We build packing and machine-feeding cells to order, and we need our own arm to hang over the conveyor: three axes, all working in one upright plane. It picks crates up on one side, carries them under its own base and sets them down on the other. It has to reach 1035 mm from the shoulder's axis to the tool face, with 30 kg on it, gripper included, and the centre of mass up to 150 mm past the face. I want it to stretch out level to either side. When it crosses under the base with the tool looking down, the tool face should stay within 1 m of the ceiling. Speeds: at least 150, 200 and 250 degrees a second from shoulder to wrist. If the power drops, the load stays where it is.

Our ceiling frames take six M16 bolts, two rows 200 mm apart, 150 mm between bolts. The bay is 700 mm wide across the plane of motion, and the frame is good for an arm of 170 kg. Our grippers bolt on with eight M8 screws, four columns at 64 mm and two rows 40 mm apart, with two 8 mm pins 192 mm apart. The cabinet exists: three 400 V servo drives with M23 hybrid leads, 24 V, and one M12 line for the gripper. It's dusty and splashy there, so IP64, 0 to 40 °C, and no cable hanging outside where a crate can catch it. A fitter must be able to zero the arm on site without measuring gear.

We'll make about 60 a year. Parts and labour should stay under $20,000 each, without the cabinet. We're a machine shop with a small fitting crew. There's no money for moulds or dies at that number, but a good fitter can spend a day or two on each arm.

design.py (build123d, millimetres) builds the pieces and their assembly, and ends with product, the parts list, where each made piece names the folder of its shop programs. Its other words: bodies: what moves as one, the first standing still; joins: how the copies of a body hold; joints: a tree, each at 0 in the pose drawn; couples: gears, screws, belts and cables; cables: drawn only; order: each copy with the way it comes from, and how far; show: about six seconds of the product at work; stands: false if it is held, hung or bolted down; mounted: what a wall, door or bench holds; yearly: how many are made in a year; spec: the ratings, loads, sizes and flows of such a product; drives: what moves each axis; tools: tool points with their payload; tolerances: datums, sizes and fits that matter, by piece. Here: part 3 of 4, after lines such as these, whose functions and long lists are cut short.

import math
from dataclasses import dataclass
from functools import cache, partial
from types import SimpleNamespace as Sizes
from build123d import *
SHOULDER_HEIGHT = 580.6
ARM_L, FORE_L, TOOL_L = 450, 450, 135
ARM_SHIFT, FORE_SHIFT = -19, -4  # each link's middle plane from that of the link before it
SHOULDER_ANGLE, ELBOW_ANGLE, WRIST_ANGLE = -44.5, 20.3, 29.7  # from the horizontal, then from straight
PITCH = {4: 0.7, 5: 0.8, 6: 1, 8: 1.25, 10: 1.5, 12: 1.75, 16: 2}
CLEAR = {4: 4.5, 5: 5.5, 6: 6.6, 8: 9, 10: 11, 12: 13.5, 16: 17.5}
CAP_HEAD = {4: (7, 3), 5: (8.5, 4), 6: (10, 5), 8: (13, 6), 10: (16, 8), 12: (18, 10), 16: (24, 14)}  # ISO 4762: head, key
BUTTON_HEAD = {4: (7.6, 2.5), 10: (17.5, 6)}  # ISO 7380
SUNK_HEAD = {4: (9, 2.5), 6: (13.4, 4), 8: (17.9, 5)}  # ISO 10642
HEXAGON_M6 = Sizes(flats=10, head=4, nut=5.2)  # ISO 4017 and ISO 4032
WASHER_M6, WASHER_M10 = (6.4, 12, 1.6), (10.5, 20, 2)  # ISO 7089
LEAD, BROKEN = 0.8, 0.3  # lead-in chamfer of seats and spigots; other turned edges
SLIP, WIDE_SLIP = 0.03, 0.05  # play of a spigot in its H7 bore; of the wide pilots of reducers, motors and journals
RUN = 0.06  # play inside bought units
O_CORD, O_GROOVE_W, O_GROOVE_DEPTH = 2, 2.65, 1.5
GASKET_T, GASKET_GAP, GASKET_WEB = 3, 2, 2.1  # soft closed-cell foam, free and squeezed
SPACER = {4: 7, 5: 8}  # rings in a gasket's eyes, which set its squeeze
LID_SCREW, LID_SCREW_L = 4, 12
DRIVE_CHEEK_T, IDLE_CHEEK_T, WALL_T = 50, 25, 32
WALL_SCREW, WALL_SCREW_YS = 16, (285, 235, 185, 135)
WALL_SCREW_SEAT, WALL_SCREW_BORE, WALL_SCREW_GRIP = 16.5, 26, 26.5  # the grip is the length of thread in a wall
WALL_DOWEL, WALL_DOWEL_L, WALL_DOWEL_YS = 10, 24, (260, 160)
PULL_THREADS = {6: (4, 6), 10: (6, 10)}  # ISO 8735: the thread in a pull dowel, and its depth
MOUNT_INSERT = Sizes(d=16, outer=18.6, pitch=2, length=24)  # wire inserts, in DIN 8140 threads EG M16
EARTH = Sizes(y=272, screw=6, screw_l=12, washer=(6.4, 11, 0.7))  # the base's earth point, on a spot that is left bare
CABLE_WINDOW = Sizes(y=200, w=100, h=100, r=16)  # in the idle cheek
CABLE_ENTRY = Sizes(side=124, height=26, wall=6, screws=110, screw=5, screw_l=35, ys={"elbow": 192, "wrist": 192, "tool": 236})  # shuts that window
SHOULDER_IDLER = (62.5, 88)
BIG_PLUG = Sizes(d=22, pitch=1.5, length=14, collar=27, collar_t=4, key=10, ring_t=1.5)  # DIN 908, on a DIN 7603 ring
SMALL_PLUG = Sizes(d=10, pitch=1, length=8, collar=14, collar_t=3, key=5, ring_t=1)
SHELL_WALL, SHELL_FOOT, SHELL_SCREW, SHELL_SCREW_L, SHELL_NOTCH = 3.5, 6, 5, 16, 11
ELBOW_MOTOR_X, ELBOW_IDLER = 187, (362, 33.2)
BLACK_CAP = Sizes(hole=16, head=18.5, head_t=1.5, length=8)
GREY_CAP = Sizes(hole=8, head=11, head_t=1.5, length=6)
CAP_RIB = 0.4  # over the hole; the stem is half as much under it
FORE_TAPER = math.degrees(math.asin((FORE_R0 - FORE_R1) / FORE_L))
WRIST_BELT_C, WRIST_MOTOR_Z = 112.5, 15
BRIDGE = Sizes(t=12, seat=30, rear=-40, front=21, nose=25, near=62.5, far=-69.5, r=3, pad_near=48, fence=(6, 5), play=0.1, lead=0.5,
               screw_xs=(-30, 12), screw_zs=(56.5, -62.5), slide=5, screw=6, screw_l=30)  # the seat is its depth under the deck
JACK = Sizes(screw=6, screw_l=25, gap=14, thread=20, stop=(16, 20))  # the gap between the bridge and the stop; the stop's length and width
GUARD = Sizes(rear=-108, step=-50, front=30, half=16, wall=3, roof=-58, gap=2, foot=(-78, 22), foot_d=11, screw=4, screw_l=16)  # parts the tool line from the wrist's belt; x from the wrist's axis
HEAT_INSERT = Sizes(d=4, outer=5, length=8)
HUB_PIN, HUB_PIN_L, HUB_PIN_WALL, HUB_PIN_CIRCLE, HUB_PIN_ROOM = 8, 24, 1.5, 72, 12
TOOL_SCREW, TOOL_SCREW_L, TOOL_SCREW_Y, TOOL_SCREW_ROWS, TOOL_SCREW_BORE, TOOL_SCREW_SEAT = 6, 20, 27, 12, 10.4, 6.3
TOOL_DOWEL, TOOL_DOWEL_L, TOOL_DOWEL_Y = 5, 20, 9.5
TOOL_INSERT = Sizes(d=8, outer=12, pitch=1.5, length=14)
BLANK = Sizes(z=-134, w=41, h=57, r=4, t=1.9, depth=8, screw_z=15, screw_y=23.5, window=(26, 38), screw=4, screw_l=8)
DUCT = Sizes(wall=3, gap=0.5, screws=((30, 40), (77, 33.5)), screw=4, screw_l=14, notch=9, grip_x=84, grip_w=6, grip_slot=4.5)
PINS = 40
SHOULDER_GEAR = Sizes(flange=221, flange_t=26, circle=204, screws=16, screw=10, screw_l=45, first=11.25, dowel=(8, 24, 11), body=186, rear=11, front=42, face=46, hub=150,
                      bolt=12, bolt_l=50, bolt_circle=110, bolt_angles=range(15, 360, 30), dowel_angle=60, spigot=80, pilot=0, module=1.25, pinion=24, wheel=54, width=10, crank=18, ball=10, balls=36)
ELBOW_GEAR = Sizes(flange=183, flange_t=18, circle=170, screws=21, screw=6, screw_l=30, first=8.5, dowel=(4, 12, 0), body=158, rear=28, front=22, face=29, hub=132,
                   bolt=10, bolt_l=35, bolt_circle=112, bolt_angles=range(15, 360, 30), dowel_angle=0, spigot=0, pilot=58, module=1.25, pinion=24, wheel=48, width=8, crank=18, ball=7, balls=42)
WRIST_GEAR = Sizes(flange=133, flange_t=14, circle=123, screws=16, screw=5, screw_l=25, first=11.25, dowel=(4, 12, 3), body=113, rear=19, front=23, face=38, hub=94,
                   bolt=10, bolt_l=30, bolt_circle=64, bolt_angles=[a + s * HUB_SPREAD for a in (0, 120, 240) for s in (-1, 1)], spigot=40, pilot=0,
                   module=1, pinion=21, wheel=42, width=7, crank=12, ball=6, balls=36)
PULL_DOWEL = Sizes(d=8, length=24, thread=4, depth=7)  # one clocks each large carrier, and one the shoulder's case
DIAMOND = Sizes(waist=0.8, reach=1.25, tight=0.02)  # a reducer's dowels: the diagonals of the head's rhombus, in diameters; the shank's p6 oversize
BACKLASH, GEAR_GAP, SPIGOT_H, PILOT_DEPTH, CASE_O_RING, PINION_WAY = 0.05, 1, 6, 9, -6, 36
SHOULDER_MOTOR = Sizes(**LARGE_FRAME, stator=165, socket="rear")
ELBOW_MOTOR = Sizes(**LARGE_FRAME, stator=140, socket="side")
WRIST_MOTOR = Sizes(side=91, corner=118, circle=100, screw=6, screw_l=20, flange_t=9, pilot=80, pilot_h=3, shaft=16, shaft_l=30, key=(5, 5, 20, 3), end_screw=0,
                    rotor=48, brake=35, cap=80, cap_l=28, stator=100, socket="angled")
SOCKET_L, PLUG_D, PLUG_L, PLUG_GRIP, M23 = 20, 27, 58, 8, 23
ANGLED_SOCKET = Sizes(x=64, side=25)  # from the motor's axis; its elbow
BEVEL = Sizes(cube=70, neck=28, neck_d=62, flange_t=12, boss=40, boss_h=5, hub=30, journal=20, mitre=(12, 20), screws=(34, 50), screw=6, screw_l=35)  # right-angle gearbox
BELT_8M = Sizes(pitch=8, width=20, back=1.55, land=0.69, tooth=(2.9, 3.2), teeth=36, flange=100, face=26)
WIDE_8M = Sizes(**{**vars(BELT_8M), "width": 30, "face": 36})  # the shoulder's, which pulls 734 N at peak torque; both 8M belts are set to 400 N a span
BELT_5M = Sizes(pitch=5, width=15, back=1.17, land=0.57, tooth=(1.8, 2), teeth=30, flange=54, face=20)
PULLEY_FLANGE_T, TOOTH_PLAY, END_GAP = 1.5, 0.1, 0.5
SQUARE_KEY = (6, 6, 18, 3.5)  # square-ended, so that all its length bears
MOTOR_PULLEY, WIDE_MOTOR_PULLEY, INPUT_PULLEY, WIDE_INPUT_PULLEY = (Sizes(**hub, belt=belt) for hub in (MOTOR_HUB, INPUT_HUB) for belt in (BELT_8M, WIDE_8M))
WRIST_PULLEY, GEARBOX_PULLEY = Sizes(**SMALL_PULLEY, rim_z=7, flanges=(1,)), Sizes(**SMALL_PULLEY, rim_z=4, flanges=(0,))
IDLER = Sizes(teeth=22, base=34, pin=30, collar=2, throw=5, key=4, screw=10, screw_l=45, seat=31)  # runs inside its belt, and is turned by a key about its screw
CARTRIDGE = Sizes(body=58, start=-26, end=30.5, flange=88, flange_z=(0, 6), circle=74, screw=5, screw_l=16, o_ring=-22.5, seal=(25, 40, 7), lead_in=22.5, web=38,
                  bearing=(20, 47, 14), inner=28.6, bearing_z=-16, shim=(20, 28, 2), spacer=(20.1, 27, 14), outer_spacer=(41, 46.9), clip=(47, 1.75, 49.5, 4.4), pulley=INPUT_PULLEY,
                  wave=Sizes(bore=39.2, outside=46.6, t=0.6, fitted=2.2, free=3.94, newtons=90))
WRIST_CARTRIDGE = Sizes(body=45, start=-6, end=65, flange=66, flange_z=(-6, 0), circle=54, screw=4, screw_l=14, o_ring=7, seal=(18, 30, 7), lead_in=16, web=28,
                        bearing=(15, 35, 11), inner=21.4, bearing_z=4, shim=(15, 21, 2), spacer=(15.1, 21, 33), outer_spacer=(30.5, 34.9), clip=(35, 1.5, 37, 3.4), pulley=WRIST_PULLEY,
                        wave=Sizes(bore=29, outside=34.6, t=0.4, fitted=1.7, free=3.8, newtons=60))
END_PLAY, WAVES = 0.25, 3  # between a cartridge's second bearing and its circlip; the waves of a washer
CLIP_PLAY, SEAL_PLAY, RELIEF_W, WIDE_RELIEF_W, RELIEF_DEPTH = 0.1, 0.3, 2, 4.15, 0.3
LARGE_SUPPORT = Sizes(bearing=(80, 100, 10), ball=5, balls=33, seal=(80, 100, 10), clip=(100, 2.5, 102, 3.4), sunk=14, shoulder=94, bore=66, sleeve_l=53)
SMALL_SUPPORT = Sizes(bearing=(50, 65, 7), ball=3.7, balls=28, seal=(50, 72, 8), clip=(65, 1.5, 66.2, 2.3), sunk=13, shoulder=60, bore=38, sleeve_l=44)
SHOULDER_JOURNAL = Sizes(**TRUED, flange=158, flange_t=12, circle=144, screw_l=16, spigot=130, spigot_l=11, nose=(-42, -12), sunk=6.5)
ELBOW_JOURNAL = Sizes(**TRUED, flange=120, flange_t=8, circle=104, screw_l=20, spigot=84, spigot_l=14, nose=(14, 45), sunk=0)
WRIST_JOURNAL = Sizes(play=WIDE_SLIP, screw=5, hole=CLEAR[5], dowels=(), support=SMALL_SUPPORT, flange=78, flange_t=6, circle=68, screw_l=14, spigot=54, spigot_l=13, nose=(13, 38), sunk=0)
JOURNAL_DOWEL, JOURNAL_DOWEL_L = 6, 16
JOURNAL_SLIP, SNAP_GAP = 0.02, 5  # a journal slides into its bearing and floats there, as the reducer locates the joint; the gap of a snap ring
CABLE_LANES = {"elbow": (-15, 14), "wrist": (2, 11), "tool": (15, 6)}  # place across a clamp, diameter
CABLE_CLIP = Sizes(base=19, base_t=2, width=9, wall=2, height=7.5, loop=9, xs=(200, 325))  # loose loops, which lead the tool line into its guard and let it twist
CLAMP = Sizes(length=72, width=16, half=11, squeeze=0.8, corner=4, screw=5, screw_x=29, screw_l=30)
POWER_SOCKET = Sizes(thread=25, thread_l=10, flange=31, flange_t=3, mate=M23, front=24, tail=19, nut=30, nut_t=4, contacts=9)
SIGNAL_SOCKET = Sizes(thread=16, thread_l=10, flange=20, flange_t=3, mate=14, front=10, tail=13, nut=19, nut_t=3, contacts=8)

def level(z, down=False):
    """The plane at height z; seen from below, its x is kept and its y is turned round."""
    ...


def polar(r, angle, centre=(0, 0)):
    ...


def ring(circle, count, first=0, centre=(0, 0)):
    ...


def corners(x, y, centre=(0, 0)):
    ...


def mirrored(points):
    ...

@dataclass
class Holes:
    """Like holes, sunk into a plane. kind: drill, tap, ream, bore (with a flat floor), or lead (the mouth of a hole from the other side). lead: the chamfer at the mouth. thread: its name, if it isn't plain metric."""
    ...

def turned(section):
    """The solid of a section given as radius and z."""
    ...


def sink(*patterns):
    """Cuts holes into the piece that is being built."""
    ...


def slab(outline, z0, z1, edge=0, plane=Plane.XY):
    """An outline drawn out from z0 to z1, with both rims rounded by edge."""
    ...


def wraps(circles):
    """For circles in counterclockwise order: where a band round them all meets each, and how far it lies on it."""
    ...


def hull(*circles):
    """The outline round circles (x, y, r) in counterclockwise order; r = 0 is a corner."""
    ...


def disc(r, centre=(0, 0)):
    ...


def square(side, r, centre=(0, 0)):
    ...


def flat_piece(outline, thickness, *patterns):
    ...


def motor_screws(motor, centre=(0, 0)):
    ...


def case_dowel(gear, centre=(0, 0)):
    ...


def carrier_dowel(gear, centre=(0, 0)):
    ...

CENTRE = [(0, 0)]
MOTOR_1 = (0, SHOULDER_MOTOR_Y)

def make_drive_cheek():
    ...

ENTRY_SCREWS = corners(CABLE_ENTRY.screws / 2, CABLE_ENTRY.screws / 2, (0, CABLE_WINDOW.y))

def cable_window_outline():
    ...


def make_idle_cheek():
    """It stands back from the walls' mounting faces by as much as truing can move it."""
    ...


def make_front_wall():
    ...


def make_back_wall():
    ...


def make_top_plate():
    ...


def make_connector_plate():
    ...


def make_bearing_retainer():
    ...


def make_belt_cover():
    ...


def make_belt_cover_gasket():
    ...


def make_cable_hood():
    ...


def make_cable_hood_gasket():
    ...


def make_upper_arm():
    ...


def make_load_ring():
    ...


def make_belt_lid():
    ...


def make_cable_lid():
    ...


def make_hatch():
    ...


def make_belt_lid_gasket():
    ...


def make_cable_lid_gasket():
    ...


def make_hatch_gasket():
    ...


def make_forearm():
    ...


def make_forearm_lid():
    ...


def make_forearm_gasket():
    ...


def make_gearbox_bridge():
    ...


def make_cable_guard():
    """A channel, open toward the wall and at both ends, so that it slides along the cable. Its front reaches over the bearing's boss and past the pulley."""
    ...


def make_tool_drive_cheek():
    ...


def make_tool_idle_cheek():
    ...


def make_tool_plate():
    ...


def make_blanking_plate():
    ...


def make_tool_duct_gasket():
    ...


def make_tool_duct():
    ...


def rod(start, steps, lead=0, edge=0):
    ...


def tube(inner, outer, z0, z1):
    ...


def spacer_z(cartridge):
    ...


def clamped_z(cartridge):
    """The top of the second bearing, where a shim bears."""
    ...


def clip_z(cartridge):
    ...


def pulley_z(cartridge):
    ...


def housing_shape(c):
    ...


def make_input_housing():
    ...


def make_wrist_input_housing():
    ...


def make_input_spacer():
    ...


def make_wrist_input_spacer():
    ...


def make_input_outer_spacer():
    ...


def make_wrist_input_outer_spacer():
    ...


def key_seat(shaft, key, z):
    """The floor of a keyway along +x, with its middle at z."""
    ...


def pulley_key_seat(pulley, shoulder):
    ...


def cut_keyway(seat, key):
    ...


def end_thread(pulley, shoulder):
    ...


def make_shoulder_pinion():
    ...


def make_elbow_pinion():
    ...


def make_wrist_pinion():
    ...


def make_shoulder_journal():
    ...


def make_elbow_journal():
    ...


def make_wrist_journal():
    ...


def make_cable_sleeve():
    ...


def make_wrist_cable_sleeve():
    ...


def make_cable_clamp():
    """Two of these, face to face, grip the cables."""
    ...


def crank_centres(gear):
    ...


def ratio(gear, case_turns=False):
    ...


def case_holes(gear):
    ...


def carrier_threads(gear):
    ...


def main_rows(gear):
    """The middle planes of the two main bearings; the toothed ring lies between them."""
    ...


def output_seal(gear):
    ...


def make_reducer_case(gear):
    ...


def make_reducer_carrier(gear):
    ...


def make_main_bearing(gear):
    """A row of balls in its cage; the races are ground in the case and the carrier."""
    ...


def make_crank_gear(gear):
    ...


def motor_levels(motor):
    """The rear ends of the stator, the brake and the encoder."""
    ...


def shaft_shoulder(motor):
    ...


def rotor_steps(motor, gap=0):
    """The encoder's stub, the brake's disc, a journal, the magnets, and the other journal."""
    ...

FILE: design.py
def motor_outline(motor, notched=False):
    notch = CAP_HEAD[motor.screw][0] / 2 + 2
    with BuildSketch(mode=Mode.PRIVATE) as outline:
        Rectangle(motor.side, motor.side)
        Circle(motor.corner / 2, mode=Mode.INTERSECT)
        if notched:
            with Locations(*ring(motor.circle + 2 * math.sqrt(2) * notch, 4, 45)):
                RectangleRounded(4 * notch, 4 * notch, notch, mode=Mode.SUBTRACT)
    return outline.sketch


def motor_holes(motor):
    return Holes("screws", level(-motor.flange_t, down=True), motor_screws(motor), "drill", CLEAR[motor.screw], motor.flange_t, through=True)


def motor_key_seat(motor):
    return key_seat(motor.shaft, motor.key, (shaft_shoulder(motor) + motor.shaft_l) / 2)


def motor_socket(motor):
    """The foot of the M23 socket that brings power, brake and encoder."""
    _, brake, end = motor_levels(motor)
    if motor.socket == "rear":
        return level(end, down=True)
    if motor.socket == "angled":
        return Plane((ANGLED_SOCKET.x, 0, (brake + end + ANGLED_SOCKET.side) / 2), x_dir=(1, 0, 0), z_dir=(0, 0, 1))
    return Plane((-motor.cap / 2, 0, (brake + end) / 2), x_dir=(0, 0, 1), z_dir=(-1, 0, 0))


def make_motor_stator(motor):
    with BuildPart() as stator:
        add(slab(motor_outline(motor, notched=True), motor_levels(motor)[0], -motor.flange_t))
        add(slab(motor_outline(motor), -motor.flange_t, 0))
        add(rod(-1, [(motor.pilot - WIDE_SLIP, motor.pilot_h)], 0.5))
        add(rod(*rotor_steps(motor, 1)), mode=Mode.SUBTRACT)
        sink(motor_holes(motor))
    return stator.part


def make_motor_brake(motor):
    stator, brake, _ = motor_levels(motor)
    with BuildPart() as housing:
        add(slab(motor_outline(motor, notched=True), brake, stator))
        add(rod(*rotor_steps(motor, 1)), mode=Mode.SUBTRACT)
    return housing.part

def make_motor_encoder(motor):
    _, brake, end = motor_levels(motor)
    with BuildPart() as cap:
        add(rod(end, [(motor.cap, brake)], 2))
        if motor.socket == "angled":
            with Locations((0, 0, (brake + end) / 2)):
                Box(ANGLED_SOCKET.x + ANGLED_SOCKET.side / 2, ANGLED_SOCKET.side, ANGLED_SOCKET.side, align=(Align.MIN, Align.CENTER, Align.CENTER))
        with Locations(motor_socket(motor).location):
            add(rod(-3, [(M23, SOCKET_L)], 0.5))
        add(rod(*rotor_steps(motor, 1)), mode=Mode.SUBTRACT)
    return cap.part


def make_motor_rotor(motor):
    start, steps = rotor_steps(motor)
    with BuildPart() as rotor:
        add(rod(start, [*steps, (motor.shaft, motor.shaft_l)], LEAD))
        cut_keyway(motor_key_seat(motor), motor.key)
        if motor.end_screw:
            sink(end_thread(MOTOR_PULLEY, shaft_shoulder(motor)))
    return rotor.part


def make_motor_plug():
    with BuildPart() as plug:
        add(rod(0, [(PLUG_D, 0.4 * PLUG_L), (PLUG_D - 3, 0.8 * PLUG_L), (PLUG_D - 6, PLUG_L)], 1, 1))
        add(rod(0, [(M23, PLUG_GRIP)]), mode=Mode.SUBTRACT)
    return plug.part


# The bevel gearbox: the motor lies toward -x, the output toward +z, and the mounting face toward -y.
BEVEL_INPUT = Plane((-BEVEL.cube / 2 - BEVEL.neck, 0, 0), x_dir=(0, 0, 1), z_dir=(1, 0, 0))
BEVEL_SHOULDER = BEVEL.cube / 2 + BEVEL.boss_h
BEVEL_THREADS = (Holes("motor screws", Plane(BEVEL_INPUT.origin, x_dir=(0, 0, 1), z_dir=(-1, 0, 0)), motor_screws(WRIST_MOTOR), "tap", WRIST_MOTOR.screw, BEVEL.flange_t, through=True),
                 Holes("bridge screws", Plane.XZ.offset(BEVEL.cube / 2), corners(BEVEL.screws[0] / 2, BEVEL.screws[1] / 2), "tap", BEVEL.screw, 13, pilot_depth=13.5))


def mitre_section(apex):
    """A mitre gear, teeth not drawn, and its shaft; the apex of its cone lies at z = apex, and the rest under it."""
    small, large = BEVEL.mitre
    return [(BEVEL.journal / 2, apex - large - 3), (large - 0.3, apex - large - 3), (large - 0.3, apex - large), (small - 0.3, apex - small), (0, apex - small)]


def make_gearbox_housing():
    reach, room = -BEVEL_INPUT.origin.X, BEVEL.mitre[1] + 3 + RUN
    with BuildPart() as housing:
        Box(BEVEL.cube, BEVEL.cube, BEVEL.cube)
        chamfer(housing.edges(), 2)
        add(rod(0, [(BEVEL.boss, BEVEL_SHOULDER - END_GAP)]))
        add(slab(motor_outline(WRIST_MOTOR), 0, BEVEL.flange_t, plane=BEVEL_INPUT))
        with Locations(BEVEL_INPUT.location):
            add(rod(0, [(BEVEL.neck_d, BEVEL.neck)]))
            add(rod(0, [(WRIST_MOTOR.pilot, shaft_shoulder(WRIST_MOTOR)), (BEVEL.hub + RUN, WRIST_MOTOR.shaft_l + 5 + RUN), (BEVEL.journal + RUN, reach - room), (2 * BEVEL.mitre[1] + 1, reach)]), mode=Mode.SUBTRACT)
        add(rod(0, [(2 * BEVEL.mitre[1] + 1, room), (BEVEL.journal + RUN, BEVEL_SHOULDER)]), mode=Mode.SUBTRACT)
        sink(*BEVEL_THREADS)
    return housing.part


def cut_hub(bore, key, z0, z1, play=0.02):
    width, height, _, depth = key
    add(rod(z0, [(bore + play, z1)]), mode=Mode.SUBTRACT)
    with Locations((0, 0, z0)):
        Box(bore / 2 + height - depth + 0.3, width + play, z1 - z0, align=(Align.MIN, Align.CENTER, Align.MIN), mode=Mode.SUBTRACT)


def make_gearbox_input():
    start, end = shaft_shoulder(WRIST_MOTOR), WRIST_MOTOR.shaft_l + 5
    with BuildPart() as shaft:
        add(turned([(0, start), (BEVEL.hub / 2, start), (BEVEL.hub / 2, end), (BEVEL.journal / 2, end), *mitre_section(-BEVEL_INPUT.origin.X)]))
        cut_hub(WRIST_MOTOR.shaft, WRIST_MOTOR.key, start, WRIST_MOTOR.shaft_l + 1)
    return shaft.part


def make_gearbox_output():
    end, r = BEVEL_SHOULDER + GEARBOX_PULLEY.hub_l - END_GAP, GEARBOX_PULLEY.bore / 2
    with BuildPart() as shaft:
        add(turned([(0, end), (r - 0.5, end), (r, end - 0.5), (r, BEVEL_SHOULDER), (BEVEL.journal / 2, BEVEL_SHOULDER), *mirrored(mitre_section(0))]))
        cut_keyway(pulley_key_seat(GEARBOX_PULLEY, BEVEL_SHOULDER), GEARBOX_PULLEY.key)
        sink(end_thread(GEARBOX_PULLEY, BEVEL_SHOULDER))
    return shaft.part


def pitch_r(belt, teeth=0):
    return (teeth or belt.teeth) * belt.pitch / (2 * math.pi)


def toothed_wheel(belt, teeth):
    """The outline of a pulley; its first groove lies along x."""
    r, step = pitch_r(belt, teeth), 360 / teeth
    tip, half = r - belt.land, math.degrees((belt.tooth[0] + TOOTH_PLAY) / r)
    with BuildSketch(mode=Mode.PRIVATE) as outline:
        with BuildLine():
            for a in (k * step for k in range(teeth)):
                ThreePointArc(polar(tip, a - half), polar(tip - belt.tooth[1] - TOOTH_PLAY, a), polar(tip, a + half))
                ThreePointArc(polar(tip, a + half), polar(tip, a + step / 2), polar(tip, a + step - half))
        make_face()
    return outline.sketch


def make_pulley(pulley):
    belt, under, over = pulley.belt, pulley.rim_z, pulley.rim_z + pulley.belt.face
    with BuildPart() as wheel:
        add(slab(toothed_wheel(belt, belt.teeth), under + PULLEY_FLANGE_T, over - PULLEY_FLANGE_T))
        for z in [(under, over - PULLEY_FLANGE_T)[side] for side in pulley.flanges]:
            add(rod(z, [(belt.flange, z + PULLEY_FLANGE_T)]))
        if pulley.dish:  # the rim reaches back over the cartridge's nose
            add(rod(under, [pulley.dish]), mode=Mode.SUBTRACT)
        add(rod(0, [(pulley.hub, pulley.hub_l)], LEAD))
        if pulley.hub_l < over:
            add(rod(pulley.hub_l, [(pulley.washer[0] + 2, over)]), mode=Mode.SUBTRACT)
        cut_hub(pulley.bore, pulley.key, 0, pulley.hub_l, pulley.play)
    return wheel.part


def rim_span(cartridge, belt):
    """Where the pulleys of a belt begin and end, from its cartridge's seat."""
    under = pulley_z(cartridge) + cartridge.pulley.rim_z
    return under, under + belt.face


def belt_z(cartridge, belt):
    return sum(rim_span(cartridge, belt)) / 2


def make_idler_pin(belt):
    """Turned about its screw, it tensions the belt."""
    under, over = rim_span(CARTRIDGE, belt)
    top, screw = level(over + IDLER.collar), [(IDLER.throw, 0)]
    with BuildPart() as pin:
        add(rod(0, [(IDLER.base, under - RUN), (IDLER.pin, over + RUN), (IDLER.base, over + IDLER.collar)], 0.5))
        sink(Holes("head", top, screw, "bore", CAP_HEAD[IDLER.screw][0] + 1, top.origin.Z - IDLER.seat), Holes("screw", top, screw, "bore", CLEAR[IDLER.screw], top.origin.Z))
        with BuildSketch(top):
            with Locations((IDLER.key - IDLER.pin / 2, 0)):
                RegularPolygon(IDLER.key / 2, 6, major_radius=False, rotation=30)
        extrude(amount=-1.5 * IDLER.key, mode=Mode.SUBTRACT)
    return pin.part


def make_idler_wheel(belt):
    with BuildPart() as wheel:
        add(slab(toothed_wheel(belt, IDLER.teeth) - disc((IDLER.pin + RUN) / 2), *rim_span(CARTRIDGE, belt)))
    return wheel.part


@dataclass
class Loop:
    """An endless toothed belt round wheels (x, y, pitch radius) in counterclockwise order."""
    belt: Sizes
    wheels: list

    def __post_init__(self):
        self.legs, self.length = [], 0
        for wheel, following, (start, turn) in zip(self.wheels, self.wheels[1:] + self.wheels[:1], wraps(self.wheels)):
            wrap, run = wheel[2] * math.radians(turn), math.dist(*[polar(w[2], start + turn, w) for w in (wheel, following)])
            self.legs.append((self.length, wrap, wheel, start))
            self.length += wrap + run
        self.teeth = round(self.length / self.belt.pitch)
        self.step = self.length / self.teeth

    def point(self, along, out):
        along %= self.length
        begin, wrap, wheel, start = max(leg for leg in self.legs if leg[0] <= along)
        angle = start + math.degrees(min(along - begin, wrap) / wheel[2])
        return polar(max(along - begin - wrap, 0), angle + 90, polar(wheel[2] + out, angle, wheel))

    def seat(self, k):
        """Where wheel k stands, turned so that its grooves take the teeth."""
        begin, wrap, (x, y, r), start = self.legs[k]
        tooth = round((begin + wrap / 2) / self.step) * self.step
        return Location((x, y, 0), start + math.degrees((tooth - begin) / r))


R_8M, R_IDLER, R_5M = pitch_r(BELT_8M), pitch_r(BELT_8M, IDLER.teeth), pitch_r(BELT_5M)
SHOULDER_BELT = Loop(WIDE_8M, [(0, 0, R_8M), (*SHOULDER_IDLER, R_IDLER), (*MOTOR_1, R_8M)])
ELBOW_BELT = Loop(BELT_8M, [(0, 0, R_8M), (ELBOW_IDLER[0] - ARM_L, ELBOW_IDLER[1], R_IDLER), (ELBOW_MOTOR_X - ARM_L, 0, R_8M)])
WRIST_BELT = Loop(BELT_5M, [(0, 0, R_5M), (*polar(-WRIST_BELT_C, FORE_TAPER), R_5M)])


def make_belt(loop):
    belt, (half, depth) = loop.belt, loop.belt.tooth
    with BuildPart() as band:
        with BuildSketch(level(-belt.width / 2)):
            with BuildLine():
                for s in (k * loop.step for k in range(loop.teeth)):
                    ThreePointArc(loop.point(s - half, -belt.land), loop.point(s, -belt.land - depth), loop.point(s + half, -belt.land))
                    Line(loop.point(s + half, -belt.land), loop.point(s + loop.step - half, -belt.land))
            make_face()
        inside = extrude(amount=belt.width, dir=(0, 0, 1), mode=Mode.PRIVATE)
        add(slab(hull(*[(x, y, r + belt.back) for x, y, r in loop.wheels]), -belt.width / 2, belt.width / 2))
        add(inside, mode=Mode.SUBTRACT)
    return band.part


# ================================================================ standard parts
def socketed(section, key, top, depth):
    with BuildPart() as screw:
        add(turned(section))
        with BuildSketch(level(top)):
            RegularPolygon(key / 2, 6, major_radius=False)
        extrude(amount=-depth, mode=Mode.SUBTRACT)
    return screw.part


def shank(d, length, pitch):
    return [(0, -length), (d / 2 - pitch / 2, -length), (d / 2, pitch / 2 - length)]


def make_cap_screw(d, length):
    head, key = CAP_HEAD[d]
    return socketed([*shank(d, length, PITCH[d]), (d / 2, 0), (head / 2, 0), (head / 2, 0.9 * d), (head / 2 - 0.1 * d, d), (0, d)], key, d, 0.55 * d)


def make_button_screw(d, length):
    head, key = BUTTON_HEAD[d]
    crown = [(head / 2, 0), (head / 2, 0.08 * d), (0.45 * head, 0.24 * d), (0.36 * head, 0.42 * d), (0.23 * head, 0.55 * d), (0, 0.55 * d)]
    return socketed([*shank(d, length, PITCH[d]), (d / 2, 0), *crown], key, 0.55 * d, 0.33 * d)


def make_sunk_screw(d, length):
    head, key = SUNK_HEAD[d]
    return socketed([*shank(d, length, PITCH[d]), (d / 2, (d - head) / 2), (head / 2, 0), (0, 0)], key, 0, 0.45 * d)


def hexagon(flats, height):
    """Its corners are chamfered at 30 degrees."""
    across = flats / math.cos(math.radians(30))
    drop = (across - flats) / 2 * math.tan(math.radians(30))
    with BuildPart(mode=Mode.PRIVATE) as prism:
        with BuildSketch():
            RegularPolygon(flats / 2, 6, major_radius=False)
        extrude(amount=height)
        add(turned([(0, 0), (flats / 2, 0), (across - flats / 2, 2 * drop), (across - flats / 2, height - 2 * drop), (flats / 2, height), (0, height)]), mode=Mode.INTERSECT)
    return prism.part


def make_jack_bolt():
    with BuildPart() as bolt:
        add(hexagon(HEXAGON_M6.flats, HEXAGON_M6.head))
        add(turned([*shank(JACK.screw, JACK.screw_l, PITCH[JACK.screw]), (JACK.screw / 2, 0), (0, 0)]))
    return bolt.part


def make_jack_nut():
    with BuildPart() as nut:
        add(hexagon(HEXAGON_M6.flats, HEXAGON_M6.nut))
        Hole(JACK.screw / 2)
    return nut.part


def make_oil_plug(plug):
    r, top = plug.collar / 2, plug.collar_t
    return socketed([*shank(plug.d, plug.length, plug.pitch), (plug.d / 2, 0), (r, 0), (r, top - 0.5), (r - 0.5, top), (0, top)], plug.key, top, 0.75 * plug.key)


def make_washer(bore, outside, thickness):
    return tube(bore, outside, 0, thickness)


def make_wave_washer(wave):
    """As fitted; free, it is about twice as high."""
    swell = (wave.fitted - wave.t) / 2
    rims = [Edge.make_spline([(*polar(d / 2, a), swell * (1 + math.cos(math.radians(WAVES * a)))) for a in range(0, 360, 10)], periodic=True) for d in (wave.bore, wave.outside)]
    with BuildPart() as washer:
        extrude(Face.make_surface_from_curves(*rims), amount=wave.t, dir=(0, 0, 1))
    return washer.part


def make_end_washer(pulley):
    outside, thickness = pulley.washer
    sunk = thickness - 0.5 if pulley is INPUT_PULLEY else 0
    bore = SUNK_HEAD[pulley.screw][0] - 2 * sunk if sunk else pulley.screw + 0.4
    return flat_piece(disc(outside / 2), thickness, Holes("screw", level(thickness), CENTRE, "bore", bore, thickness, through=True, lead=sunk))


def make_insert(insert):
    return tube(insert.d, insert.outer, -insert.length, 0)


def make_dowel(d, length):
    return rod(0, [(d, length)], d / 10)


def make_pull_dowel(d, length):
    with BuildPart() as pin:
        add(make_dowel(d, length))
        sink(Holes("thread", level(length), CENTRE, "tap", *PULL_THREADS[d]))
    return pin.part


def make_diamond_dowel(d, length):
    """Its round half is pressed in. The other is relieved along x, where the pilot lies, so that it only clocks."""
    x, y = DIAMOND.waist * d / 2, DIAMOND.reach * d / 2
    with BuildPart() as pin:
        add(rod(0, [(d + DIAMOND.tight, length / 2), (d, length)], d / 10))
        with BuildSketch(level(length / 2)):
            Circle(d)
            Polygon((x, 0), (0, y), (-x, 0), (0, -y), align=None, mode=Mode.SUBTRACT)
        extrude(amount=length / 2, mode=Mode.SUBTRACT)
        if d == PULL_DOWEL.d:
            sink(Holes("thread", level(length), CENTRE, "tap", PULL_DOWEL.thread, PULL_DOWEL.depth))
    return pin.part


def make_spring_pin():
    with BuildPart() as pin:
        add(rod(0, [(HUB_PIN, HUB_PIN_L)], 0.5))
        Cylinder(HUB_PIN / 2 - HUB_PIN_WALL, 2 * HUB_PIN_L, mode=Mode.SUBTRACT)
        Box(HUB_PIN, HUB_PIN_WALL, 2 * HUB_PIN_L, align=(Align.MIN, Align.CENTER, Align.CENTER), mode=Mode.SUBTRACT)
    return pin.part


def make_cap(cap):
    stem, rib = cap.hole - CAP_RIB / 2, cap.hole + CAP_RIB
    return rod(-cap.length, [(stem, -5), (rib, -4), (stem, -3), (rib, -2), (stem, 0), (cap.head, cap.head_t)], 0.5, 0.2)


def make_key(key):
    width, height, length, _ = key
    with BuildPart() as bar:
        with BuildSketch():
            (Rectangle if key == SQUARE_KEY else SlotOverall)(length, width)
        extrude(amount=height)
        chamfer(bar.edges().filter_by(Plane.XY), BROKEN)
    return bar.part


def make_o_ring(seat):
    with BuildPart() as o_ring:
        Torus(seat / 2 - O_GROOVE_DEPTH + O_CORD / 2, O_CORD / 2)
    return o_ring.part


def make_shaft_seal(seal):
    """Its open side, toward the oil, is +z."""
    bore, outside, width = seal
    r, room = bore / 2, (outside - bore) / 2
    case = [(0.93, 0), (1, 0.1), (1, 0.9), (0.93, 1), (0.76, 1), (0.72, 0.95), (0.72, 0.28)]
    lip = [(0.3, 0.28), (0.25, 0.42), (0.4, 0.66), (0.3, 0.95), (0.23, 0.95), (0, 0.72), (0.2, 0.28), (0.22, 0)]
    return turned([*[(r + a * room, b * width) for a, b in case], *[(r + a * width, b * width) for a, b in lip]])


def make_circlip(clip):
    _, thickness, groove, breadth = clip
    with BuildPart() as circlip:
        with BuildSketch():
            Circle(groove / 2)
            with Locations((0, -0.2 * breadth)):
                Circle(groove / 2 - 0.8 * breadth, mode=Mode.SUBTRACT)
            eyes = [polar(groove / 2 - 0.75 * breadth, -90 + side * 15) for side in (-1, 1)]
            with Locations(*eyes):
                Circle(0.65 * breadth)
                Circle(0.25 * breadth, mode=Mode.SUBTRACT)
            Rectangle(2 * eyes[1][0] - 1.2 * breadth, groove, align=(Align.CENTER, Align.MAX), mode=Mode.SUBTRACT)
        extrude(amount=thickness)
    return circlip.part


def make_snap_ring(clip):
    _, thickness, groove, breadth = clip
    with BuildPart() as snap_ring:
        with BuildSketch():
            Circle(groove / 2)
            Circle(groove / 2 - breadth, mode=Mode.SUBTRACT)
            Rectangle(SNAP_GAP, groove, align=(Align.CENTER, Align.MAX), mode=Mode.SUBTRACT)
        extrude(amount=thickness)
    return snap_ring.part


def make_ball_bearing_ring(cartridge, outer):
    bore, outside, width = cartridge.bearing
    return tube(cartridge.inner + RUN, outside, 0, width) if outer else tube(bore, cartridge.inner, 0, width)


def make_support_ring(support, outer):
    bore, outside, width = support.bearing
    circle = (bore + outside) / 2
    with BuildPart() as race:
        add(tube(circle + 0.6 * support.ball, outside, 0, width) if outer else tube(bore, circle - 0.6 * support.ball, 0, width))
        chamfer(race.edges().filter_by(GeomType.CIRCLE), BROKEN)
        with Locations((0, 0, width / 2)):
            Torus(circle / 2, (support.ball + RUN) / 2, mode=Mode.SUBTRACT)
    return race.part


def make_support_balls(support):
    bore, outside, width = support.bearing
    circle, ball = (bore + outside) / 2, support.ball
    with BuildPart() as balls:
        add(tube(circle - 0.35 * ball, circle + 0.35 * ball, (width - 0.4 * ball) / 2, (width + 1.2 * ball) / 2))
        with Locations(*[(x, y, width / 2) for x, y in ring(circle, support.balls, 5)]):
            Sphere(ball / 2)
    return balls.part


ENTRY_HOLES = Holes("screws", level(CABLE_ENTRY.height), ENTRY_SCREWS, "drill", CLEAR[CABLE_ENTRY.screw], CABLE_ENTRY.height, through=True)


def make_cable_entry():
    with BuildPart() as frame:
        add(slab(square(CABLE_ENTRY.side, 7, (0, CABLE_WINDOW.y)), 0, CABLE_ENTRY.height))
        add(slab(cable_window_outline(), 0, CABLE_ENTRY.height - CABLE_ENTRY.wall), mode=Mode.SUBTRACT)
        sink(ENTRY_HOLES, *[Holes(line, ENTRY_HOLES.plane, [(x, CABLE_ENTRY.ys[line])], "bore", d, CABLE_ENTRY.wall, through=True) for line, (x, d) in CABLE_LANES.items()])
    return frame.part


def make_cable_clip():
    d, clip = CABLE_CLIP.loop, CABLE_CLIP
    with BuildPart() as holder:
        add(slab(square(clip.base, clip.wall), 0, clip.base_t))
        Box(clip.width, d + 2 * clip.wall, clip.height + d / 2 + clip.wall, align=(Align.CENTER, Align.CENTER, Align.MIN))
        with Locations((0, 0, clip.height)):
            Cylinder(d / 2, clip.base, rotation=(0, 90, 0), mode=Mode.SUBTRACT)
    return holder.part


def make_socket(socket):
    front = [(socket.mate, socket.front)] * (socket.front > socket.thread_l)
    with BuildPart() as shell:
        add(rod(-socket.tail, [(socket.mate, -socket.flange_t), (socket.flange, 0), (socket.thread, socket.thread_l), *front], 0.4))
        add(tube(0.6 * socket.mate, 0.85 * socket.mate, socket.front - PLUG_GRIP, socket.front), mode=Mode.SUBTRACT)
        sink(Holes("contacts", level(socket.front), ring(0.4 * socket.mate, socket.contacts), "bore", socket.mate / 14, PLUG_GRIP))
    return shell.part


def make_socket_nut(socket):
    with BuildPart() as nut:
        with BuildSketch():
            RegularPolygon(socket.nut / 2, 6, major_radius=False)
            Circle(socket.thread / 2, mode=Mode.SUBTRACT)
        extrude(amount=socket.nut_t)
    return nut.part


# ================================================================ list of pieces
GREY, BLACK_METAL, BLACK_PLASTIC = "#a6abb8 paint", "#161616 anodised aluminium", "#1b1b1b plastic"
BRIGHT, BLACKENED = "zinc steel", "blackened steel"
PLATE, SHEET, RUBBER = "aluminium 6061-T6", "aluminium 5052-H32", "rubber NBR"


def made(make, material, finish):
    return dict(make=make, folder=make.__name__.removeprefix("make_"), material=material, finish=finish)


def bought(name, make, *sizes, **facts):
    return dict(make=partial(make, *sizes), bought=name, **facts)


def cap_screw(d, length, finish=BLACKENED):
    return bought(f"ISO4762 M{d}x{length:g}", make_cap_screw, d, length, finish=finish)


def button_screw(d, length):
    return bought(f"ISO7380 M{d}x{length}", make_button_screw, d, length, finish=BLACKENED)


def sunk_screw(d, length):
    return bought(f"ISO10642 M{d}x{length}", make_sunk_screw, d, length, finish=BLACKENED)


def dowel(d, length):
    return bought(f"ISO2338 {d}x{length}", make_dowel, d, length)


def pull_dowel(d, length):
    return bought(f"hardened dowel pin {d} m6 x {length}, with an M{PULL_THREADS[d][0]} thread to pull it by, ISO 8735", make_pull_dowel, d, length, material="hardened steel, 60 HRC",
                  finish="ground steel", grams=steel_grams(d, d / 2, length))


def diamond_dowel(d, length, more=""):
    return bought(f"diamond locating pin {d} x {length}, straight, shank p6, hardened and ground{more}", make_diamond_dowel, d, length, material="hardened steel, 60 HRC", finish="ground steel",
                  grams=steel_grams(d, d / 2, length))


def thread(male, d, pitch, start, end, frame=Location()):
    return {"male": male, "d": d, "pitch": pitch, "from": spot(frame, 0, 0, start), "to": spot(frame, 0, 0, end)}


def spot(frame, x=0, y=0, z=0):
    return [round(v, 4) for v in (frame * Pos(x, y, z)).position]


def heading(frame, x=0, y=0, z=1):
    return [round(v, 6) for v in ((frame * Pos(x, y, z)).position - frame.position).normalized()]


def tapped(*patterns):
    return [thread(False, holes.d, holes.pitch, 0, -holes.depth, seat) for holes in patterns for seat in holes.seats()]


def steel_grams(d, bore, length):
    return round(7.85e-3 * math.pi / 4 * (d * d - bore * bore) * length, 1)


def o_ring(seat):
    return bought(f"ORING {seat - 2 * O_GROOVE_DEPTH:g}x{O_CORD}", make_o_ring, seat, material=RUBBER)


def key(sizes):
    width, height, length, _ = sizes
    form = "square-ended parallel key DIN6885 B" if sizes == SQUARE_KEY else "parallel key DIN6885 A"
    return bought(f"{form} {width} x {height} x {length}, steel C45", make_key, sizes, material="steel C45", finish="bright steel", grams=round(7.3e-3 * width * height * length, 1))


def shaft_seal(seal, grams):
    return bought("rotary shaft seal {} x {} x {}, type A, nbr".format(*seal), make_shaft_seal, seal, material=RUBBER, finish="black rubber", grams=grams)


def spacer(screw):
    return bought(f"spacer ring for M{screw}, outside {SPACER[screw]}, {GASKET_GAP} long, stainless", make_washer, screw + 0.3, SPACER[screw], GASKET_GAP, material="stainless steel 304",
                  finish="stainless steel", grams=steel_grams(SPACER[screw], screw, GASKET_GAP))


def circlip(clip):
    bore, thickness, groove, breadth = clip
    return bought(f"bore circlip DIN 472 {bore} x {thickness}, groove {groove} x {thickness + CLIP_PLAY:g}", make_circlip, clip, material="spring steel", finish="blackened spring steel",
                  grams=steel_grams(groove, groove - 1.6 * breadth, thickness))


def snap_ring(clip):
    bore, thickness, groove, breadth = clip
    return bought(f"bore circlip without lugs, flat snap ring SB {bore}, {thickness} thick, groove {groove}", make_snap_ring, clip, material="spring steel", finish="blackened spring steel",
                  grams=steel_grams(groove, groove - 2 * breadth, thickness))


def insert(name, sizes):
    return bought(name, make_insert, sizes, material="stainless steel 304", finish="stainless steel",
                  grams=steel_grams(sizes.outer, sizes.d, sizes.length), threads=[thread(True, sizes.outer, sizes.pitch, 0, -sizes.length), thread(False, sizes.d, PITCH[sizes.d], 0, -sizes.length)])


def oil_plug(name, plug):
    return {name: bought(f"screw plug DIN908 M{plug.d}x{plug.pitch}, steel, hexagon socket {plug.key}", make_oil_plug, plug, material="mild steel S235", finish=BRIGHT,
                         grams=steel_grams(plug.d, 0, plug.length + plug.collar_t), threads=[thread(True, plug.d, plug.pitch, 0, -plug.length)]),
            f"{name} ring": bought(f"flat sealing ring DIN 7603 {plug.d} x {plug.collar} x {plug.ring_t}, copper, for M{plug.d}", make_washer, plug.d + 0.2, plug.collar, plug.ring_t,
                                   material="copper, annealed", finish="copper", grams=steel_grams(plug.collar, plug.d, plug.ring_t))}


def reducer(axis, gear, rating, grams, finish):
    name = f"cycloidal reducer, {rating}, ratio {ratio(gear, axis == 'Elbow'):g}, with two angular main bearings, output seal and pin holes in case and carrier"
    facts = dict(material="bearing steel 100Cr6", finish=finish)
    return {f"{axis} reducer case": bought(name, make_reducer_case, gear, grams=round(0.36 * grams), **facts),
            f"{axis} reducer carrier": bought(name, make_reducer_carrier, gear, grams=round(0.525 * grams), threads=tapped(carrier_threads(gear)), **facts),
            f"{axis} main bearing": bought(name, make_main_bearing, gear, grams=round(0.011 * grams), material="bearing steel 100Cr6", finish="ground steel"),
            f"{axis} output seal": bought(name, make_shaft_seal, output_seal(gear), grams=round(0.003 * grams), material="rubber FKM", finish="black rubber"),
            f"{axis} crank gear": bought(name, make_crank_gear, gear, grams=round(0.03 * grams), material="case-hardening steel 16MnCr5", finish="ground steel"),
            f"{axis} reducer O-ring": o_ring(gear.body),
            f"{axis} case screw": cap_screw(gear.screw, gear.screw_l),
            f"{axis} carrier screw": cap_screw(gear.bolt, gear.bolt_l)}


def servo_motor(axis, motor, rating, brake, grams):
    name = f"AC servo motor {motor.side} square, 400 V, {rating}, with 24 V holding brake {brake} N m and multi-turn absolute encoder, IP65"
    end = tapped(end_thread(MOTOR_PULLEY, shaft_shoulder(motor))) if motor.end_screw else []
    return {f"{axis} motor stator": bought(name, make_motor_stator, motor, material=PLATE, finish="#2b2d31 paint", grams=round(0.56 * grams)),
            f"{axis} motor rotor": bought(name, make_motor_rotor, motor, material="steel C45", finish="bright steel", grams=round(0.26 * grams), threads=end),
            f"{axis} motor brake": bought(name, make_motor_brake, motor, material="mild steel S235", finish="#3a3d42 paint", grams=round(0.14 * grams)),
            f"{axis} motor encoder": bought(name, make_motor_encoder, motor, material=PLATE, finish="#b3271e paint", grams=round(0.04 * grams),
                                            threads=[thread(True, M23, 1, SOCKET_L - PLUG_GRIP - 2, SOCKET_L, motor_socket(motor).location)])}


def pulley(sizes, grams):
    belt, form = sizes.belt, ("no flanges", "one flange", "two flanges")[len(sizes.flanges)] + ", dished" * bool(sizes.dish)
    name = f"timing pulley HTD {belt.pitch}M, {belt.teeth} teeth, {belt.width} mm belt, {form}, bore {sizes.bore}"
    if sizes.steel:
        return bought(f"{name} H7, keyway P9, steel", make_pulley, sizes, material="steel C45", finish=BLACKENED, grams=grams)
    return bought(f"{name}, keyway", make_pulley, sizes, material="aluminium 7075-T6", finish="aluminium", grams=grams)


def keyed_pulley(name, sizes, grams, screw):
    (outside, thickness), form = sizes.washer, "countersunk " * (screw is sunk_screw)
    return {name: pulley(sizes, grams),
            f"{name} key": key(sizes.key),
            f"{name} washer": bought(f"{form}shaft end washer for M{sizes.screw}, {outside} x {thickness}, steel", make_end_washer, sizes, material="mild steel S235", finish=BRIGHT,
                                     grams=steel_grams(outside, sizes.screw, thickness)),
            f"{name} screw, thread lock": screw(sizes.screw, sizes.screw_l)}


def tensioner(axis, belt, pin_grams, wheel_grams):
    name = f"eccentric belt tensioner with toothed idler HTD {belt.pitch}M, {IDLER.teeth} teeth, {belt.width} mm belt, on sealed needle bearings"
    return {f"{axis} tensioner pin": bought(name, make_idler_pin, belt, material="steel C45", finish=BRIGHT, grams=pin_grams),
            f"{axis} tensioner wheel": bought(name, make_idler_wheel, belt, material="aluminium 7075-T6", finish="aluminium", grams=wheel_grams)}


def timing_belt(loop, grade=""):
    belt = loop.belt
    return bought(f"timing belt round-tooth {belt.pitch} mm, {belt.width} wide, endless, {loop.teeth * belt.pitch} long, {loop.teeth} teeth{grade}", make_belt, loop,
                  material="rubber", finish="black rubber", grams=round(6e-4 * belt.pitch * belt.width * loop.length), flexible=True)


def cartridge_parts(name, c, bearing, seal_grams):
    return {f"{name} bearing outer ring": bought(f"BEARING {bearing}", make_ball_bearing_ring, c, True),
            f"{name} bearing inner ring": bought(f"BEARING {bearing}", make_ball_bearing_ring, c, False),
            f"{name} shim": bought("shim ring {} x {} x {}, steel, DIN 988".format(*c.shim), make_washer, *c.shim, material="steel strip, cold rolled", finish="steel",
                                   grams=steel_grams(c.shim[1], c.shim[0], c.shim[2])),
            f"{name} seal": shaft_seal(c.seal, seal_grams),
            f"{name} wave washer": bought("wave spring washer for bearing {}, {outside} x {bore} x {t}, {newtons} N".format(bearing, **vars(c.wave)), make_wave_washer, c.wave,
                                          material="spring steel", finish="bright steel", grams=steel_grams(c.wave.outside, c.wave.bore, c.wave.t), flexible=True),
            f"{name} circlip": circlip(c.clip),
            f"{name} O-ring": o_ring(c.body),
            f"{name} housing screw": cap_screw(c.screw, c.screw_l)}


def support_parts(name, support, rating, play, grams, seal_grams):
    bearing = "thin section bearing {} x {} x {}, radial, {} kN, greased, clearance {}".format(*support.bearing, rating, play)
    facts = dict(material="bearing steel", finish="ground steel")
    return {f"{name} bearing outer ring": bought(bearing, make_support_ring, support, True, grams=round(0.46 * grams), **facts),
            f"{name} bearing inner ring": bought(bearing, make_support_ring, support, False, grams=round(0.41 * grams), **facts),
            f"{name} bearing balls": bought(bearing, make_support_balls, support, grams=round(0.13 * grams), material="steel balls in a brass cage", finish="brass"),
            f"{name} seal": shaft_seal(support.seal, seal_grams),
            f"{name} circlip": snap_ring(support.clip)}


def socket(name, sizes, rating, grams):
    facts = dict(material="brass, nickel plated", finish="nickel")
    return {name: bought(rating, make_socket, sizes, grams=grams, threads=[thread(True, sizes.thread, 1.5, 0, sizes.thread_l)], **facts),
            f"{name} nut": bought(rating, make_socket_nut, sizes, grams=round(grams / 7), threads=[thread(False, sizes.thread, 1.5, 0, sizes.nut_t)], **facts)}


HIGH_TORQUE = ", high-torque grade, glass cord"
GEARBOX = "right-angle bevel gearbox 1:1, 70 cube, 14 N m, 6000 rpm, with motor flange"
PIECES = {
    "Drive cheek": made(make_drive_cheek, PLATE, BLACK_METAL),
    "Idle cheek": made(make_idle_cheek, PLATE, BLACK_METAL),
    "Front wall": made(make_front_wall, PLATE, BLACK_METAL),
    "Back wall": made(make_back_wall, PLATE, BLACK_METAL),
    "Top plate": made(make_top_plate, SHEET, BLACK_METAL),
    "Connector plate": made(make_connector_plate, SHEET, BLACK_METAL),
    "Bearing retainer": made(make_bearing_retainer, SHEET, "aluminium"),
    "Belt cover": made(make_belt_cover, "PA12", BLACK_PLASTIC),
    "Cable hood": made(make_cable_hood, PLATE, BLACK_METAL),
    "Upper arm": made(make_upper_arm, "aluminium A356", GREY),
    "Belt lid": made(make_belt_lid, SHEET, GREY),
    "Cable lid": made(make_cable_lid, SHEET, GREY),
    "Hatch": made(make_hatch, SHEET, GREY),
    "Forearm": made(make_forearm, "aluminium A356", GREY),
    "Forearm lid": made(make_forearm_lid, SHEET, GREY),
    "Gearbox bridge": made(make_gearbox_bridge, PLATE, "aluminium"),
    "Tool drive cheek": made(make_tool_drive_cheek, PLATE, BLACK_METAL),
    "Tool idle cheek": made(make_tool_idle_cheek, PLATE, BLACK_METAL),
    "Tool plate": made(make_tool_plate, PLATE, BLACK_METAL),
    "Blanking plate": made(make_blanking_plate, SHEET, "#b4b4b0 paint"),
    "Tool duct": made(make_tool_duct, "PA12", BLACK_PLASTIC),
    "Belt cover gasket": made(make_belt_cover_gasket, "foam", "black foam"),
    "Cable hood gasket": made(make_cable_hood_gasket, "foam", "black foam"),
    "Belt lid gasket": made(make_belt_lid_gasket, "foam", "black foam"),
    "Cable lid gasket": made(make_cable_lid_gasket, "foam", "black foam"),
    "Hatch gasket": made(make_hatch_gasket, "foam", "black foam"),
    "Forearm gasket": made(make_forearm_gasket, "foam", "black foam"),
    "Tool duct gasket": made(make_tool_duct_gasket, "foam", "black foam"),
    "Input housing": made(make_input_housing, PLATE, "aluminium"),
    "Wrist input housing": made(make_wrist_input_housing, PLATE, "aluminium"),
    "Shoulder pinion": made(make_shoulder_pinion, "case-hardening steel 16MnCr5", "ground steel"),
    "Elbow pinion": made(make_elbow_pinion, "case-hardening steel 16MnCr5", "ground steel"),
    "Wrist pinion": made(make_wrist_pinion, "case-hardening steel 16MnCr5", "ground steel"),
    "Shoulder journal": made(make_shoulder_journal, "alloy steel 42CrMo4", BLACKENED),
    "Elbow journal": made(make_elbow_journal, "alloy steel 42CrMo4", BLACKENED),
    "Wrist journal": made(make_wrist_journal, "alloy steel 42CrMo4", BLACKENED),
    "Cable sleeve": made(make_cable_sleeve, "acetal (POM)", "white plastic"),
    "Wrist cable sleeve": made(make_wrist_cable_sleeve, "acetal (POM)", "white plastic"),
    "Cable clamp": made(make_cable_clamp, "PA12", BLACK_PLASTIC),
    "Load ring": made(make_load_ring, "steel C45", BLACKENED),
    "Input spacer": made(make_input_spacer, "steel C45", "bright steel"),
    "Wrist input spacer": made(make_wrist_input_spacer, "steel C45", "bright steel"),
    "Input outer spacer": made(make_input_outer_spacer, "steel C45", "bright steel"),
    "Wrist input outer spacer": made(make_wrist_input_outer_spacer, "steel C45", "bright steel"),
    "Cable guard": made(make_cable_guard, "PA12", BLACK_PLASTIC),
    **reducer("Shoulder", SHOULDER_GEAR, "size 125, 1225 N m rated, 3060 N m peak", 13900, "bright steel"),
    **reducer("Elbow", ELBOW_GEAR, "size 60, 600 N m rated, 1500 N m peak", 8900, "#6f6c66 paint"),
    **reducer("Wrist", WRIST_GEAR, "size 25, 245 N m rated, 610 N m peak", 3800, "#55534f paint"),
    **servo_motor("Shoulder", SHOULDER_MOTOR, "20 N m, 3000 rpm, 11 A", 25, 17500),
    **servo_motor("Elbow", ELBOW_MOTOR, "16 N m, 3000 rpm, 9 A", 25, 15000),
    **servo_motor("Wrist", WRIST_MOTOR, "3.5 N m, 4500 rpm, 3.4 A", 9, 4200),
    "Bevel gearbox housing": bought(GEARBOX, make_gearbox_housing, material=PLATE, finish="#35506e paint", grams=1050, threads=tapped(*BEVEL_THREADS)),
    "Bevel gearbox input": bought(GEARBOX, make_gearbox_input, material="case-hardening steel 16MnCr5", finish="ground steel", grams=220),
    "Bevel gearbox output": bought(GEARBOX, make_gearbox_output, material="case-hardening steel 16MnCr5", finish="ground steel", grams=140, threads=tapped(end_thread(GEARBOX_PULLEY, BEVEL_SHOULDER))),
    **keyed_pulley("Motor pulley", MOTOR_PULLEY, 430, button_screw),
    **keyed_pulley("Input pulley", INPUT_PULLEY, 665, sunk_screw),

    "Wide motor pulley": pulley(WIDE_MOTOR_PULLEY, 560),
    "Wide input pulley": pulley(WIDE_INPUT_PULLEY, 1060),
    **keyed_pulley("Wrist pulley", WRIST_PULLEY, 76, cap_screw),
    "Gearbox pulley": pulley(GEARBOX_PULLEY, 74),
    "Cable sleeve O-ring": o_ring(LARGE_SUPPORT.bore),
    "Wrist cable sleeve O-ring": o_ring(SMALL_SUPPORT.bore),
    "Wrist motor key": key(WRIST_MOTOR.key),
    **tensioner("Shoulder", WIDE_8M, 240, 150),
    **tensioner("Elbow", BELT_8M, 205, 110),
    "Shoulder belt": timing_belt(SHOULDER_BELT, HIGH_TORQUE),
    "Elbow belt": timing_belt(ELBOW_BELT, HIGH_TORQUE),
    "Wrist belt": timing_belt(WRIST_BELT),
    **cartridge_parts("Input", CARTRIDGE, 6204, 10),
    **cartridge_parts("Wrist input", WRIST_CARTRIDGE, 6202, 6),
    **support_parts("Support", LARGE_SUPPORT, 13, "C3", 152, 62),
    **support_parts("Wrist support", SMALL_SUPPORT, 6.1, "C4", 50, 35),
    **oil_plug("Shoulder oil plug", BIG_PLUG),
    **oil_plug("Oil plug", SMALL_PLUG),
    **socket("Motor socket", POWER_SOCKET, "circular connector M23 hybrid, power, earth, brake and encoder, keyed, panel, rear mount, 630 V, 30 A", 85),
    **socket("Tool socket", SIGNAL_SOCKET, "sensor socket M12, A-coded, 8 contacts, rear mount, with lock nut for a panel, 30 V, 2 A", 21),
    "Motor plug": bought("circular cable plug M23 hybrid, power, earth, brake and encoder, keyed, straight, 630 V, 30 A", make_motor_plug, material="brass, nickel plated", finish="nickel", grams=130,
                         threads=[thread(False, M23, 1, 0, PLUG_GRIP)]),
    "Cable entry": bought(f"split cable entry frame {CABLE_ENTRY.side} square, with its gasket and slit grommets for 14, 11 and 6 mm, IP65", make_cable_entry, material="PA6-GF30",
                          finish=BLACK_PLASTIC, grams=190),
    "Cable clip": bought(f"bonded cable mount {CABLE_CLIP.base} square with its tie, shut to a loop of {CABLE_CLIP.loop} mm", make_cable_clip, material="PA6", finish="white plastic", grams=1.5),
    "Earth screw": cap_screw(EARTH.screw, EARTH.screw_l, BRIGHT),
    "Earth washer": bought("serrated lock washer DIN 6798 A M{}, {} x {} x {}".format(EARTH.screw, *EARTH.washer), make_washer, *EARTH.washer, material="spring steel", finish=BRIGHT, grams=0.4),
    "Cable entry screw, thread lock": cap_screw(CABLE_ENTRY.screw, CABLE_ENTRY.screw_l),
    "Mounting insert": insert(f"wire thread insert DIN 8140 A M{MOUNT_INSERT.d} x {MOUNT_INSERT.length}, stainless", MOUNT_INSERT),
    "Tool insert, thread lock": insert("thread insert M{d} x {length}, outside M{outer}x{pitch}, stainless, coated with thread lock".format(**vars(TOOL_INSERT)), TOOL_INSERT),
    "Access cap": bought(f"ribbed push-in cap for a {BLACK_CAP.hole} mm hole, flat head {BLACK_CAP.head}", make_cap, BLACK_CAP, material="TPE", finish=BLACK_PLASTIC, grams=1.5),
    "Calibration cap": bought(f"ribbed push-in cap for a {GREY_CAP.hole} mm hole, flat head {GREY_CAP.head}", make_cap, GREY_CAP, material="TPE", finish="#6c6a68 plastic", grams=0.3),
    "Wall dowel": dowel(WALL_DOWEL, WALL_DOWEL_L),
    "Idle cheek dowel": pull_dowel(WALL_DOWEL, WALL_DOWEL_L),
    "Journal dowel": pull_dowel(JOURNAL_DOWEL, JOURNAL_DOWEL_L),
    "Reducer dowel": diamond_dowel(PULL_DOWEL.d, PULL_DOWEL.length, f", with an M{PULL_DOWEL.thread} thread to pull it by"),
    "Small reducer dowel": diamond_dowel(*ELBOW_GEAR.dowel[:2]),
    "Elbow carrier washer": bought(f"ISO7089 M{ELBOW_GEAR.bolt}", make_washer, *WASHER_M10),
    "Hub pin": bought(f"slotted spring pin ISO 8752 {HUB_PIN} x {HUB_PIN_L}, heavy duty, 42.76 kN", make_spring_pin, material="spring steel", finish=BRIGHT,
                      grams=steel_grams(HUB_PIN, HUB_PIN - 2 * HUB_PIN_WALL, HUB_PIN_L)),
    "Tool dowel": dowel(TOOL_DOWEL, TOOL_DOWEL_L),
    "Drive cheek screw": cap_screw(WALL_SCREW, DRIVE_CHEEK_T - WALL_SCREW_SEAT + WALL_SCREW_GRIP, BRIGHT),
    "Idle cheek screw": cap_screw(WALL_SCREW, IDLE_CHEEK_T - WALL_SCREW_SEAT + WALL_SCREW_GRIP, BRIGHT),
    "Motor screw": cap_screw(SHOULDER_MOTOR.screw, SHOULDER_MOTOR.screw_l, BRIGHT),
    "Wrist motor screw": cap_screw(WRIST_MOTOR.screw, WRIST_MOTOR.screw_l),
    "Tensioner screw, thread lock": cap_screw(IDLER.screw, IDLER.screw_l),
    "Shoulder journal screw": cap_screw(SHOULDER_JOURNAL.screw, SHOULDER_JOURNAL.screw_l),
    "Elbow journal screw": cap_screw(ELBOW_JOURNAL.screw, ELBOW_JOURNAL.screw_l),
    "Wrist journal screw": cap_screw(WRIST_JOURNAL.screw, WRIST_JOURNAL.screw_l),
    "Gearbox screw": cap_screw(BEVEL.screw, BEVEL.screw_l),
    "Bridge screw": cap_screw(BRIDGE.screw, BRIDGE.screw_l),
    "Bridge washer": bought(f"ISO7089 M{BRIDGE.screw}", make_washer, *WASHER_M6),
    "Jack bolt": bought(f"ISO4017 M{JACK.screw}x{JACK.screw_l}", make_jack_bolt, finish=BRIGHT),
    "Jack lock nut": bought(f"ISO4032 M{JACK.screw}", make_jack_nut, finish=BRIGHT),
    "Guard insert": bought(f"INSERT M{HEAT_INSERT.d}x{HEAT_INSERT.length}", make_insert, HEAT_INSERT),
    "Guard screw, thread lock": sunk_screw(GUARD.screw, GUARD.screw_l),  # the lock also seals its head
    "Clamp screw, thread lock": cap_screw(CLAMP.screw, CLAMP.screw_l),  # the lock also seals threads that go through a wall
    "Cover screw, thread lock": cap_screw(SHELL_SCREW, SHELL_SCREW_L, BRIGHT),
    "Duct screw, thread lock": cap_screw(DUCT.screw, DUCT.screw_l),
    "Tool plate screw": cap_screw(TOOL_SCREW, TOOL_SCREW_L, BRIGHT),
    "Lid spacer": spacer(LID_SCREW),
    "Cover spacer": spacer(SHELL_SCREW),
    "Blanking screw": button_screw(BLANK.screw, BLANK.screw_l),
    "Lid screw, thread lock": sunk_screw(LID_SCREW, LID_SCREW_L),  # sealed likewise
}


# ================================================================ where everything stands, in the order of assembly
BASE = Pos(0, 0, SHOULDER_HEIGHT) * Plane.XZ.location
ARM = BASE * Pos(0, 0, ARM_SHIFT) * Rot(0, 0, SHOULDER_ANGLE)
FORE = ARM * Pos(ARM_L, 0, FORE_SHIFT) * Rot(0, 0, ELBOW_ANGLE)
TOOL = FORE * Pos(FORE_L, 0, 0) * Rot(0, 0, WRIST_ANGLE)
OVER = Rot(180, 0, 0)  # turns a piece over, about its x
PLACES, BODIES, JOINS, JOINTS, COUPLES = {}, {"base": []}, [], [], []


def up(z):
    return Pos(0, 0, z)


def put(name, body, *places, travel=60, way=(0, 0, 1), path=(), **joins):
    """The step that brings copies of a piece to their places, along their own z or by a path. joins: press=, snap=, glue= name the copy that holds them."""
    known = PLACES.setdefault(name, [])
    names = [f"{name}-{len(known) + k}" for k in range(1, len(places) + 1)]
    known += places
    BODIES.setdefault(body, []).extend(names)
    JOINS.extend([copy, host, how] for how, host in joins.items() for copy in names)
    if path:
        return {"put": names, "path": [spot(Rot(places[0].orientation), *move) for move in path]}
    return {"put": names, "from": heading(places[0], *way), "travel": travel}


def last(name):
    return f"{name}-{len(PLACES[name])}"


def together(*steps):
    return {**steps[0], "put": [copy for step in steps for copy in step["put"]]}


def laid(step):
    return {"put": step["put"], "in_place": "opened"}  # belts and O-rings are endless: they are bent or stretched over their seats


def aside(name, frame, travel, *steps, way=(0, 0, 1)):
    """A group that is built on the bench, and the step that brings it in."""
    return [{"group": name, "steps": list(steps)}, {"put": [f"@{name}"], "from": heading(frame, *way), "travel": travel}]


def hinge(name, on, frame, **more):
    JOINTS.append({"name": name, "type": "hinge", "on": on, "moves": name, "at": spot(frame), "axis": heading(BASE), **more})


def swing(half, drawn):
    return [round(-half - drawn, 1), round(half - drawn, 1)]


def fit_dowel(name, body, frame, point, length, host):
    """frame: on the joint's axis. The dowel's relieved sides look along the radius."""
    (x, y), = point
    return put(name, body, frame * Location((x, y, -length / 2), math.degrees(math.atan2(y, x))), press=host)


def fit_reducer(axis, gear, case, carrier, case_body, carrier_body, pinion):
    """The three crank gears are turned so that they mesh with the pinion."""
    tooth = (carrier.inverse() * pinion).x_axis.direction
    steps = [put(f"{axis} reducer case", case_body, case), put(f"{axis} reducer carrier", carrier_body, carrier),
             put(f"{axis} main bearing", case_body, *[case * up(z) for z in main_rows(gear)]), put(f"{axis} output seal", case_body, case * up(gear.front) * OVER)]
    for k, (x, y) in enumerate(crank_centres(gear), 1):
        toward = math.degrees(math.atan2(y, x))
        lag = (toward - math.degrees(math.atan2(tooth.Y, tooth.X))) * gear.pinion / 360
        crank, body = carrier * Location((x, y, -gear.rear), toward + 180 + (lag + 0.5) * 360 / gear.wheel), f"{axis.lower()} crank {k}"
        steps.append(put(f"{axis} crank gear", body, crank))
        hinge(body, carrier_body, crank)
        # Two lobed discs on the cranks roll in the case's pins, inside the bought unit; they aren't drawn
        COUPLES.append({"follows": body, "drive": axis.lower(), "ratio": PINS if axis == "Elbow" else -PINS, "between": [last(f"{axis} crank gear"), f"{axis} reducer case-1"], "unit": True})
    dowel_name, host = ("Reducer dowel", "Drive cheek-1") if gear is SHOULDER_GEAR else ("Small reducer dowel", "Forearm-1")
    dowelling, on_bench = fit_dowel(dowel_name, case_body, case, case_dowel(gear), gear.dowel[1], host), [together(*steps)]
    if gear is SHOULDER_GEAR:  # its carrier's dowel is pressed in on the bench, over an anvil that stands between two crank gears
        on_bench.append(fit_dowel("Reducer dowel", carrier_body, carrier * up(gear.face), carrier_dowel(gear), PULL_DOWEL.length, last(f"{axis} reducer carrier")))
    return [dowelling,
            *aside(f"{axis.lower()} reducer", case, 80, *on_bench, laid(put(f"{axis} reducer O-ring", case_body, case * up(CASE_O_RING)))),
            put(f"{axis} case screw", case_body, *case_holes(gear).seats(case))]


def fit_cartridge(axis, name, shape, frame, spin, body, way):
    c, shaft = shape.cartridge, f"{axis.lower()} pinion"
    hinge(shaft, body, frame)
    steps = [put(f"{name} housing", body, frame)]
    housing, pinion = last(f"{name} housing"), f"{axis} pinion-1"
    first, second = (frame * up(z) for z in (c.bearing_z, clamped_z(c) - c.bearing[2]))
    steps += [put(f"{name} seal", body, frame * up(c.start + c.seal[2] + SEAL_PLAY) * OVER, press=housing),
              put(f"{axis} pinion", shaft, spin, travel=140, way=(0, 0, -1)),
              put(f"{name} shim", shaft, first * up(-c.shim[2]), travel=100),
              together(put(f"{name} bearing outer ring", body, first, travel=100), put(f"{name} bearing inner ring", shaft, first)),
              put(f"{name} spacer", shaft, frame * up(spacer_z(c)), travel=100),
              put(f"{name} outer spacer", body, frame * up(spacer_z(c)), travel=100),
              put(f"{name} wave washer", body, second * up(-c.wave.fitted), travel=100),
              together(put(f"{name} bearing outer ring", body, second), put(f"{name} bearing inner ring", shaft, second)),
              put(f"{name} circlip", body, frame * up(clip_z(c)), snap=housing),
              put(f"{name} shim", shaft, frame * up(clamped_z(c))),
              put("Wrist pulley key" if c is WRIST_CARTRIDGE else "Input pulley key", shaft, spin * shape.key_seat.location, path=[(0, 0, c.pulley.key[3] + 0.2), (40, 0, 0)], press=pinion),
              laid(put(f"{name} O-ring", body, frame * up(c.o_ring)))]
    return [*aside(f"{axis.lower()} cartridge", frame, 150, *steps, way=way), put(f"{name} housing screw", body, *housing_shape(c).holes[0].seats(frame))]


def fit_pulley(name, sizes, body, shoulder, wheel=None):
    end = shoulder * up(sizes.hub_l)
    return [put(wheel or name, body, shoulder, travel=80), put(f"{name} washer", body, end), put(f"{name} screw, thread lock", body, end * up(sizes.washer[1]))]
